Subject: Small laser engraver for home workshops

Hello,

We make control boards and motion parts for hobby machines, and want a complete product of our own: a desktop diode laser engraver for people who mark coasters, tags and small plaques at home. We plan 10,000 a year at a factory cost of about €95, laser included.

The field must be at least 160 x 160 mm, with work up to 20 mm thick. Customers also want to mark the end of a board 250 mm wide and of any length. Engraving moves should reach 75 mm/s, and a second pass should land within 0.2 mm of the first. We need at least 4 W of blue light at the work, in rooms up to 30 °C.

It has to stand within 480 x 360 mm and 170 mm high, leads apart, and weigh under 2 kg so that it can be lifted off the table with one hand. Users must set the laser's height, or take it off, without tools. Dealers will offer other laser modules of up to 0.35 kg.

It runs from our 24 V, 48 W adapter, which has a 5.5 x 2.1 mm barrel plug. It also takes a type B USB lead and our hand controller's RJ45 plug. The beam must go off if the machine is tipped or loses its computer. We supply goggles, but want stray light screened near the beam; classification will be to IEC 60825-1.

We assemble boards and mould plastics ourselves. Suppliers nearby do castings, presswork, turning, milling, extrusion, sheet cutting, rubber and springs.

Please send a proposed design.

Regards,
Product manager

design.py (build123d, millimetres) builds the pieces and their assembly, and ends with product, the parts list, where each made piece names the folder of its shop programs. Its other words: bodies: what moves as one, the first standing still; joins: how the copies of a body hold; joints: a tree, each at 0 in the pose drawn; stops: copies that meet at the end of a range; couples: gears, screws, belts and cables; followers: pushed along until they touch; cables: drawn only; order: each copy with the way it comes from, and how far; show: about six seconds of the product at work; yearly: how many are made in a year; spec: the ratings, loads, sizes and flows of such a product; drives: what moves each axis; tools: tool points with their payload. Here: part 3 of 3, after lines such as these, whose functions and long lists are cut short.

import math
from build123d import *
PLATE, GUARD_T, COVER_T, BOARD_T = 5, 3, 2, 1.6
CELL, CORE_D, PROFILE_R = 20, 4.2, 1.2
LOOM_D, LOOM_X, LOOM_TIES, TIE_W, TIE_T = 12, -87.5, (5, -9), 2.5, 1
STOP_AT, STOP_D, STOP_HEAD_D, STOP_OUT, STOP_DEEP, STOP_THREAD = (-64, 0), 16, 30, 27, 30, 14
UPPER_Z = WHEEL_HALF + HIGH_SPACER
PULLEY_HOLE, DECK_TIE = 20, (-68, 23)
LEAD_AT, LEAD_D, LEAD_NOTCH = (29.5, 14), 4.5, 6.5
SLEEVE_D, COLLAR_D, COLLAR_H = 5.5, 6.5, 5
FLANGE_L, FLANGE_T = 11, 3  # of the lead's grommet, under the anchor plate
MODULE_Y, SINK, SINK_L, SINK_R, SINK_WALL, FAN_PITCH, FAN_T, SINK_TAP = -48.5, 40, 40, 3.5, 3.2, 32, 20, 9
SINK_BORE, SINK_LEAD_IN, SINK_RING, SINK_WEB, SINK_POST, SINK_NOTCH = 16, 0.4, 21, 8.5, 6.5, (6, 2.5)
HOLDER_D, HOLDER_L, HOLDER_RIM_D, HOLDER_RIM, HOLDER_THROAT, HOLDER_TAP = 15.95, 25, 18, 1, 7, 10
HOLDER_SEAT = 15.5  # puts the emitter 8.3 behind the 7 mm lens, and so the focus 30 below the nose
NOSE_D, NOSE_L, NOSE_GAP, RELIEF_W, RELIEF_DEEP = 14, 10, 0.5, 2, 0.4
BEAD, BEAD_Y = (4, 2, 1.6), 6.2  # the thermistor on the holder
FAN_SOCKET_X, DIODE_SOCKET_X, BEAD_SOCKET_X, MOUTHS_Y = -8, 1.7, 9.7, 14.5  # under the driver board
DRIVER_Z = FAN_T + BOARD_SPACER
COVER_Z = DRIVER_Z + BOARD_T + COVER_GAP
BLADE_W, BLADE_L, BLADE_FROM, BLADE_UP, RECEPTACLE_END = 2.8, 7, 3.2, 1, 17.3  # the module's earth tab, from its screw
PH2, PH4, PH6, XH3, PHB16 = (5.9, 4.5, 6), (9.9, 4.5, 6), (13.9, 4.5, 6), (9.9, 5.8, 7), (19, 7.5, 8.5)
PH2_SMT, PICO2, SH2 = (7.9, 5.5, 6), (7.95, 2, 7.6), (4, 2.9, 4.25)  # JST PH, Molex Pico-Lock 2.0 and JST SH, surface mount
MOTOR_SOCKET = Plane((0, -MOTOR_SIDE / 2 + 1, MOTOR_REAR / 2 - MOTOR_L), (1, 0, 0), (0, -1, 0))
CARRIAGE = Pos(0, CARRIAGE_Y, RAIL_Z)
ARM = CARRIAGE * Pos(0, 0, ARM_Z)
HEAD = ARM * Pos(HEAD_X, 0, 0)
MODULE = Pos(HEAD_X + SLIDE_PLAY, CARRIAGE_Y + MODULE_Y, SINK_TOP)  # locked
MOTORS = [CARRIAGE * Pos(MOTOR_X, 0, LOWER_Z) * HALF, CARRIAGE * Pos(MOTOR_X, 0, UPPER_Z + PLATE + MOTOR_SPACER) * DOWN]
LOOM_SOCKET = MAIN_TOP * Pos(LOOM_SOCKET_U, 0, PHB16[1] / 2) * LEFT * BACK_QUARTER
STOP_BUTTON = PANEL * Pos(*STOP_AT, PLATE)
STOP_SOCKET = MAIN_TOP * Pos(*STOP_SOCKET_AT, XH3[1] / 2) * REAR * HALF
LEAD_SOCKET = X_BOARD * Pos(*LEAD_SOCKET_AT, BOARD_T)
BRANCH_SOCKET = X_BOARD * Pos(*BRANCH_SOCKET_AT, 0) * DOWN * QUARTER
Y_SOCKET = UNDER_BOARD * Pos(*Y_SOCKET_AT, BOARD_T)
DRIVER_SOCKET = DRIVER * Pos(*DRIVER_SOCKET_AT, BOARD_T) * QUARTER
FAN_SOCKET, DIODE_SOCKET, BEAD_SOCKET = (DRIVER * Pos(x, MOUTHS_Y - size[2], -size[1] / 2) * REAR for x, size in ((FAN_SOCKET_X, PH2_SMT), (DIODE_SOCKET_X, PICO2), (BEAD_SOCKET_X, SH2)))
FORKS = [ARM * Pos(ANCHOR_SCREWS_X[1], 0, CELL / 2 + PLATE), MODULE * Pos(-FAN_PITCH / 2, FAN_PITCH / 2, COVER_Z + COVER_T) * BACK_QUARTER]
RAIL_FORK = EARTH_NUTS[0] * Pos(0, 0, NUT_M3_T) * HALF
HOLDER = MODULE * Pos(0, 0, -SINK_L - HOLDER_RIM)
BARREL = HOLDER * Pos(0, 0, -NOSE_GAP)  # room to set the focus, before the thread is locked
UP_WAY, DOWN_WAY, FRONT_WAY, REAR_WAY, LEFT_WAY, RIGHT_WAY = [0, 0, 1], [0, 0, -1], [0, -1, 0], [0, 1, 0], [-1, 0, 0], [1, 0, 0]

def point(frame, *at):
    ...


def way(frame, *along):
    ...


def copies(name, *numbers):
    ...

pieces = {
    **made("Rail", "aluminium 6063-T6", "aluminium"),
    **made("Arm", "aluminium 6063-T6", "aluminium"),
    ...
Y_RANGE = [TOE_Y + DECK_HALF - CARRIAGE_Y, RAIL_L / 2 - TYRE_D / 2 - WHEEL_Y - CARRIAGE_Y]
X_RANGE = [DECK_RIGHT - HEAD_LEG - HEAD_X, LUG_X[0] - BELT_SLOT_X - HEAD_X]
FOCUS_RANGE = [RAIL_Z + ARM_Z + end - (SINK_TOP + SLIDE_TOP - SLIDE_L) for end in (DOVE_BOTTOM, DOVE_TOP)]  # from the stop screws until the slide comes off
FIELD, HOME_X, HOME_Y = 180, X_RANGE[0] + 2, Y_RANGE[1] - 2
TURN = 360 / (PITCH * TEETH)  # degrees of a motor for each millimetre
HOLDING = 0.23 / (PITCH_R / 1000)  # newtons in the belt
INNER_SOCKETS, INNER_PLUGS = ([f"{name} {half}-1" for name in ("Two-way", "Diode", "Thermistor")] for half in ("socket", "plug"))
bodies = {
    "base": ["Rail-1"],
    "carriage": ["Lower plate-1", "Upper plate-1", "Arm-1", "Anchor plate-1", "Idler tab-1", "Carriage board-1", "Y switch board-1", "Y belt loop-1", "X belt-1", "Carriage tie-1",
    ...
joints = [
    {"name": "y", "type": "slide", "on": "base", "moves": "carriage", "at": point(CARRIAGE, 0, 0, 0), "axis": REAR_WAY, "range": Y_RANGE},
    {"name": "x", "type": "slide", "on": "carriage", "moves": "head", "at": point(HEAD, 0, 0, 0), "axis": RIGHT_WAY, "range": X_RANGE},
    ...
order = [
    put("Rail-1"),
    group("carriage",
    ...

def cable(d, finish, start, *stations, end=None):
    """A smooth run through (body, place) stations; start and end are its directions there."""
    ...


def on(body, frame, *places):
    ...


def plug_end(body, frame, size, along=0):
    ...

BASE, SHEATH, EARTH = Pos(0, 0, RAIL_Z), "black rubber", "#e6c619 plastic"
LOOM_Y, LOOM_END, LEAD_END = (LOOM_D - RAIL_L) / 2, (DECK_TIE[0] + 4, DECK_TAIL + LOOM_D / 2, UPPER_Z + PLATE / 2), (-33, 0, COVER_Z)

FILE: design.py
MOTOR_PLUGS = [plug_end("carriage", at * Location(MOTOR_SOCKET), PH6) for at in MOTORS]
BEHIND_FAN, IN_NOTCH, COLLAR_TOP = SINK / 2 + 1.5, -SINK_NOTCH[1] / 2, CELL / 2 + PLATE + COLLAR_H
OVER_FAN = (SINK / 2, DRIVER_Z - 2.5)
LEAD_RISE = on("module", MODULE, (-45, -1, 6), (-45, 0, 28), LEAD_END)

# Supply rails
#   24 V 2 A    outside adapter, DC jack, stop button, 3 A fuse and reverse diode on the main board: both stepper drivers and, through the laser switch, the module
#   5 V 0.6 A   step-down converter on the main board: PWM buffer, controller port
#   3.3 V 0.3 A regulator on the main board: microcontroller, tilt sensor, drivers' logic, pull-ups of the switches
#   2.86 A      constant-current step-down converter on the driver board, which the PWM line gates: laser diode, at any voltage from 3.7 to 5.2 V
# Loads and inputs
#   Y motor, 0.49 A a phase   TMC2208 U5 (1.4 A), loom ways 1, 2, 4, 6 (3 A each), Y motor lead
#   X motor, 0.49 A a phase   TMC2208 U6 (1.4 A), loom ways 12, 14, 15, 16, X motor lead
#   Motor current             output PB12: open to run; low, 0.4 A to hold; high, the motors' full 0.8 A for short spells
#   Laser module, 24 V 0.8 A  high-side switch Q1 and PWM buffer U8, loom ways 13, 11, 9, 10 (24 V, return, PWM, earth), branch, carriage board, laser lead
#   Laser diode               driver board, Pico-Lock plug (6.5 A), AWG 20 leads
#   Thermistor                driver board, thermistor leads; it shuts the converter off while the diode's holder is over 53 C
#   Fan, 24 V 2 W             driver board, fan leads; it runs whenever the module has power
#   X home switch             input PB0, loom ways 3 and 7, branch, carriage board
#   Y home switch             input PB1, loom ways 5 and 8, switch lead
#   Tilt sensor, power and reset buttons: on the main board. In reset, resistors disable both drivers and open Q1; on a tilt or the power button, the firmware does.
#   The stop button breaks the 24 V with its own contact. The axes run open loop: they have no encoders or brakes.
cables = [
    cable(7, SHEATH, LEFT_WAY, *plug_end("base", LOOM_SOCKET, PHB16), *on("base", BASE, (LOOM_X + 2, LOOM_Y, -28), (LOOM_X, LOOM_Y, -17)), end=UP_WAY),
    cable(LOOM_D, SHEATH, UP_WAY, *on("base", BASE, (LOOM_X, LOOM_Y, -20), (LOOM_X, LOOM_Y, LOOM_TIES[1]), (LOOM_X, LOOM_Y, LOOM_TIES[0]), (-85, -142, 28), (-69, -138, 42), (-41, -139, 53), (-17, -135, 61)),
          *on("carriage", CARRIAGE, (-1, -59, 71), (-12, -40, 68), (-46, -33, 55), (-72, -26, 46), (-95, -7, 36), (-105, 12, 26), (-93, 31, 17), (DECK_TIE[0], *LOOM_END[1:]), LOOM_END), end=RIGHT_WAY),
    cable(8, SHEATH, (1, 0, 0.5), *on("carriage", CARRIAGE, LOOM_END, (-50, 36, 32), (-31, 35, 43), (-24, 37, 52), (-31, 39, 60), (-44, 38, 63.5))),
    cable(3, SHEATH, LEFT_WAY, *on("carriage", CARRIAGE, (-44, 38, 63.5)), *MOTOR_PLUGS[1], end=FRONT_WAY),
    cable(3, SHEATH, (0.5, 0, -1), *on("carriage", CARRIAGE, LOOM_END, (-60, 37, -10), (-56, 38, -31)), *MOTOR_PLUGS[0], end=FRONT_WAY),
    cable(3.5, SHEATH, (0.5, 0, -1), *on("carriage", CARRIAGE, LOOM_END, (-57, 35, -12), (-42, 34, -27), (-22, 22, -28), (-4, 14, -26), (22, 13, -26), (34, 7, -24)), *plug_end("carriage", BRANCH_SOCKET, PH6), end=UP_WAY),
    cable(2, SHEATH, (0.5, 0, -1), *on("carriage", CARRIAGE, LOOM_END, (-58, 33, -14), (-40, 33, -33), (-10, 25, -42)), *plug_end("carriage", Y_SOCKET, PH2), end=UP_WAY),
    # The laser lead: up through the anchor plate, down behind the arm, and under it to the module
    cable(LEAD_D, SHEATH, UP_WAY, *plug_end("carriage", LEAD_SOCKET, PH4), *on("carriage", CARRIAGE, (LEAD_AT[0] + 1, LEAD_AT[1], UPPER_Z + PLATE)),
          *on("carriage", ARM, (*LEAD_AT, CELL / 2 - FLANGE_T - 3), (*LEAD_AT, COLLAR_TOP), (35, 18, 29), (49, 24, 28), (58, 28, 12), (62, 28, -12)),
          *on("head", HEAD, (-24, 10, -50), (-27, -16, -49)), *on("module", MODULE, (-36, 6, -20)), *LEAD_RISE, end=(1, 0, 0.3)),
    cable(SLEEVE_D, SHEATH, UP_WAY, *LEAD_RISE, end=(1, 0, 0.3)),  # heat-shrink sleeve
    *[cable(1.3, colour, (1, 0, 0.3), *on("module", MODULE, LEAD_END, (-22, along, COVER_Z + 3.5)), *plug_end("module", DRIVER_SOCKET, XH3, along), end=DOWN_WAY)
      for colour, along in (("red plastic", 2.5), ("black plastic", 0), ("white plastic", -2.5))],
    # From the main board to the stop button and back
    *[cable(1.6, "red plastic", UP_WAY, *plug_end("base", STOP_SOCKET, XH3, along), *on("base", BASE, (lane, -141, -8), (lane, -129, -6), (-57, behind, -3)),
            *on("base", STOP_BUTTON, (pin, 0, -STOP_DEEP)), end=FRONT_WAY) for along, lane, behind, pin in ((2.5, -51.5, -121.5, 3), (-2.5, -46.5, -118.5, -3))],
    # Earth leads to the rail, the arm and the module
    cable(1.3, EARTH, LEFT_WAY, *plug_end("base", LOOM_SOCKET, PHB16, -6), *on("base", BASE, (-80, -147, -18), (-68, -147, -13), (-50, -150, -11.5), (-38, -149.5, -2)), *on("base", RAIL_FORK, (0, 5.2, 5.7)), end=RIGHT_WAY),
    cable(1.3, EARTH, (0, 1, 0.2), *on("carriage", FORKS[0], (0, 11, 1.35)), *on("carriage", ARM, (21, 15, 22), (*LEAD_AT, COLLAR_TOP + 2))),
    cable(1.3, EARTH, (1, 0.6, 0.3), *on("module", MODULE, LEAD_END, (-20, 6, COVER_Z + 3.5), (0, 6, COVER_Z + 3.5), (6, 11, COVER_Z + 3.5)),
          *on("module", FORKS[1], (0, RECEPTACLE_END, BLADE_UP + 0.5)), end=way(FORKS[1], 0, -1, 0)),
    # Inside the module
    *[cable(1.6, colour, REAR_WAY, *plug_end("module", DIODE_SOCKET, PICO2, side),
            *on("module", MODULE, (DIODE_SOCKET_X + side, *OVER_FAN), (DIODE_SOCKET_X - 0.3 + side, BEHIND_FAN, FAN_T), (lane, BEHIND_FAN, 3), (lane, 18, IN_NOTCH), (lane, 7, IN_NOTCH), (side * 1.27, 1, -6)),
            *on("module", HOLDER, (side * 1.27, 0, HOLDER_SEAT + 7.5)), end=DOWN_WAY) for colour, side, lane in (("black plastic", -1, -2), ("red plastic", 1, -0.2))],
    *[cable(0.7, "black plastic", REAR_WAY, *plug_end("module", BEAD_SOCKET, SH2, side * 0.5),
            *on("module", MODULE, (BEAD_SOCKET_X + side * 0.5, *OVER_FAN), (BEAD_SOCKET_X - 0.6 + side * 0.5, BEHIND_FAN, FAN_T), (lane, BEHIND_FAN, 3), (lane, 18, IN_NOTCH), (lane, 9, IN_NOTCH), (lane, BEAD_Y, -5)),
            *on("module", HOLDER, (side * 0.5, BEAD_Y, HOLDER_L + BEAD[2])), end=DOWN_WAY) for side, lane in ((-1, 1.3), (1, 2.2))],
    *[cable(1, colour, REAR_WAY, *plug_end("module", FAN_SOCKET, PH2_SMT, side), *on("module", MODULE, (FAN_SOCKET_X + side, BEHIND_FAN + 0.6, 19), (FAN_SOCKET_X + side * 0.7, SINK / 2 - 2, 5)),
            end=(0, -1, -1)) for colour, side in (("red plastic", -1), ("black plastic", 1))],
]

product = {
    "name": "Cantilever diode laser engraver",
    "yearly": 10000,
    "pieces": pieces,
    "bodies": bodies,
    "joins": [
        *[[f"Wheel bearing outer ring-{k}", f"Tyre-{(k + 1) // 2}", "press"] for k in range(1, 15)],
        *[[f"Foot-{n}", "Front plate-1" if n < 4 else "Rear plate-1", "glue"] for n in range(1, 7)],  # self-adhesive edge trim
        *[[name, "Main board-1", "solder"] for name in ("Stop socket-1", "DC jack-1", "USB socket-1", "Controller port-1", "Loom socket-1", *copies("Button", 1, 2), *copies("Accessory socket", 1, 2))],
        *[[name, "Carriage board-1", "solder"] for name in ("Home switch-2", "Lead socket-1", "Branch socket-1")],
        *[[name, "Y switch board-1", "solder"] for name in ("Home switch-1", "Switch socket-1")],
        *[[name, "Driver board-1", "solder"] for name in ("Module socket-1", *INNER_SOCKETS)],
        # The plugs hold by their contacts and a friction latch, drawn as a tight fit
        *[[f"{name} plug-1", f"{name} socket-1", "press"] for name in ("Loom", "Stop", "Lead", "Switch", "Module", "Two-way", "Diode", "Thermistor")],
        *[[plug, socket, "press"] for plug, socket in (("Six-way plug-1", "Motor caps-1"), ("Six-way plug-2", "Motor caps-2"), ("Six-way plug-3", "Branch socket-1"), ("Earth receptacle-1", "Earth tab-1"))],
        ["Loom tie-1", "Front plate-1", "tie"], ["Loom tie-2", "Front plate-1", "tie"], ["Carriage tie-1", "Upper plate-1", "tie"], ["Anchor tie-1", "Anchor plate-1", "tie"],
        *[[insert, "Head plate-1", "press"] for insert in copies("Insert", 1, 2, 3, 4)],  # set hot
        ["Belt grip-1", "Head plate-1", "glue"],  # solvent cement
        # The diode's heat crosses no air: its flange is pressed in on thermal paste, and holder and thermistor are bedded in heat-conducting adhesive
        ["Laser diode-1", "Diode holder-1", "press"], ["Diode holder-1", "Heat sink-1", "glue"], ["Thermistor-1", "Diode holder-1", "glue"],
        ["Lens-1", "Lens barrel-1", "glue"], ["Lens barrel-1", "Diode holder-1", "glue"],  # lens cement, and thread lock once the focus is set
    ],
    "joints": joints,
    "stops": [
        {"joint": "y", "at": Y_RANGE[0], "between": ["Lower plate-1", "Stop block-1"]},
        {"joint": "y", "at": Y_RANGE[1], "between": ["Tyre-2", "Rear plate-1"]},
        {"joint": "x", "at": X_RANGE[0], "between": ["Head plate-1", "Upper plate-1"]},
        {"joint": "x", "at": X_RANGE[1], "between": ["Head plate-1", "Idler tab-1"]},
        {"joint": "focus", "at": FOCUS_RANGE[0], "between": ["Module slide-1", "Stop screw-1"]},
    ],
    "couples": [
        # Both belts are open lengths, each drawn in several pieces
        {"follows": "y rotor", "drive": "y", "ratio": TURN, "between": ["Pulley-1", "Y belt-1"], "belt": "Y belt loop-1"},
        {"follows": "x rotor", "drive": "x", "ratio": TURN, "between": ["Pulley-2", "X belt end-1"], "belt": "X belt-1"},
        {"follows": "idler", "drive": "x rotor", "between": ["Idler bearing outer ring-1", "Pulley-2"], "belt": "X belt-1"},
        *[{"follows": f"wheel {n}", "drive": "y" if n < 5 else "x", "between": [f"Tyre-{n}", "Rail-1" if n < 5 else "Arm-1"], "friction": True} for n in range(1, 8)],
    ],
    "followers": [
        {"joint": "y plunger", "between": ["Home switch plunger-1", "Rear plate-1"], "toward": 1},
        {"joint": "x plunger", "between": ["Home switch plunger-2", "Head plate-1"], "toward": 1},
    ],
    "drives": [
        *[{"joint": axis, "by": [f"Motor stator-{n}", f"Motor shaft-{n}"], "rated": round(HOLDING / 2), "peak": round(HOLDING), "speed": 83} for n, axis in ((1, "y"), (2, "x"))],
        {"joint": "fan rotor", "by": ["Fan frame-1", "Fan rotor-1"], "rated": 0.001, "peak": 0.002, "speed": 48000},
    ],
    "tools": [{"on": "Lens barrel-1", "at": point(BARREL, 0, 0, -NOSE_L), "payload_kg": 0.12}],  # the load is the module: the heaviest, 0.35 kg, weighs this much more than the one drawn
    "cables": cables,
    "order": order,
    "show": [
        {"move": {"x": HOME_X, "y": HOME_Y, "fan rotor": 1440}, "seconds": 2},
        {"light": True, "seconds": 0.2},
        {"move": {"x": HOME_X + FIELD, "fan rotor": 2880}, "seconds": 2.2, "steady": True},
        {"move": {"y": HOME_Y - FIELD, "fan rotor": 4320}, "seconds": 2.2, "steady": True},
        {"move": {"x": 0, "y": 0, "fan rotor": 4680}, "seconds": 0.4},
    ],
    "spec": {"size": [420, 346, None], "grams": 1750, "volts": 24, "watts": 48},
}
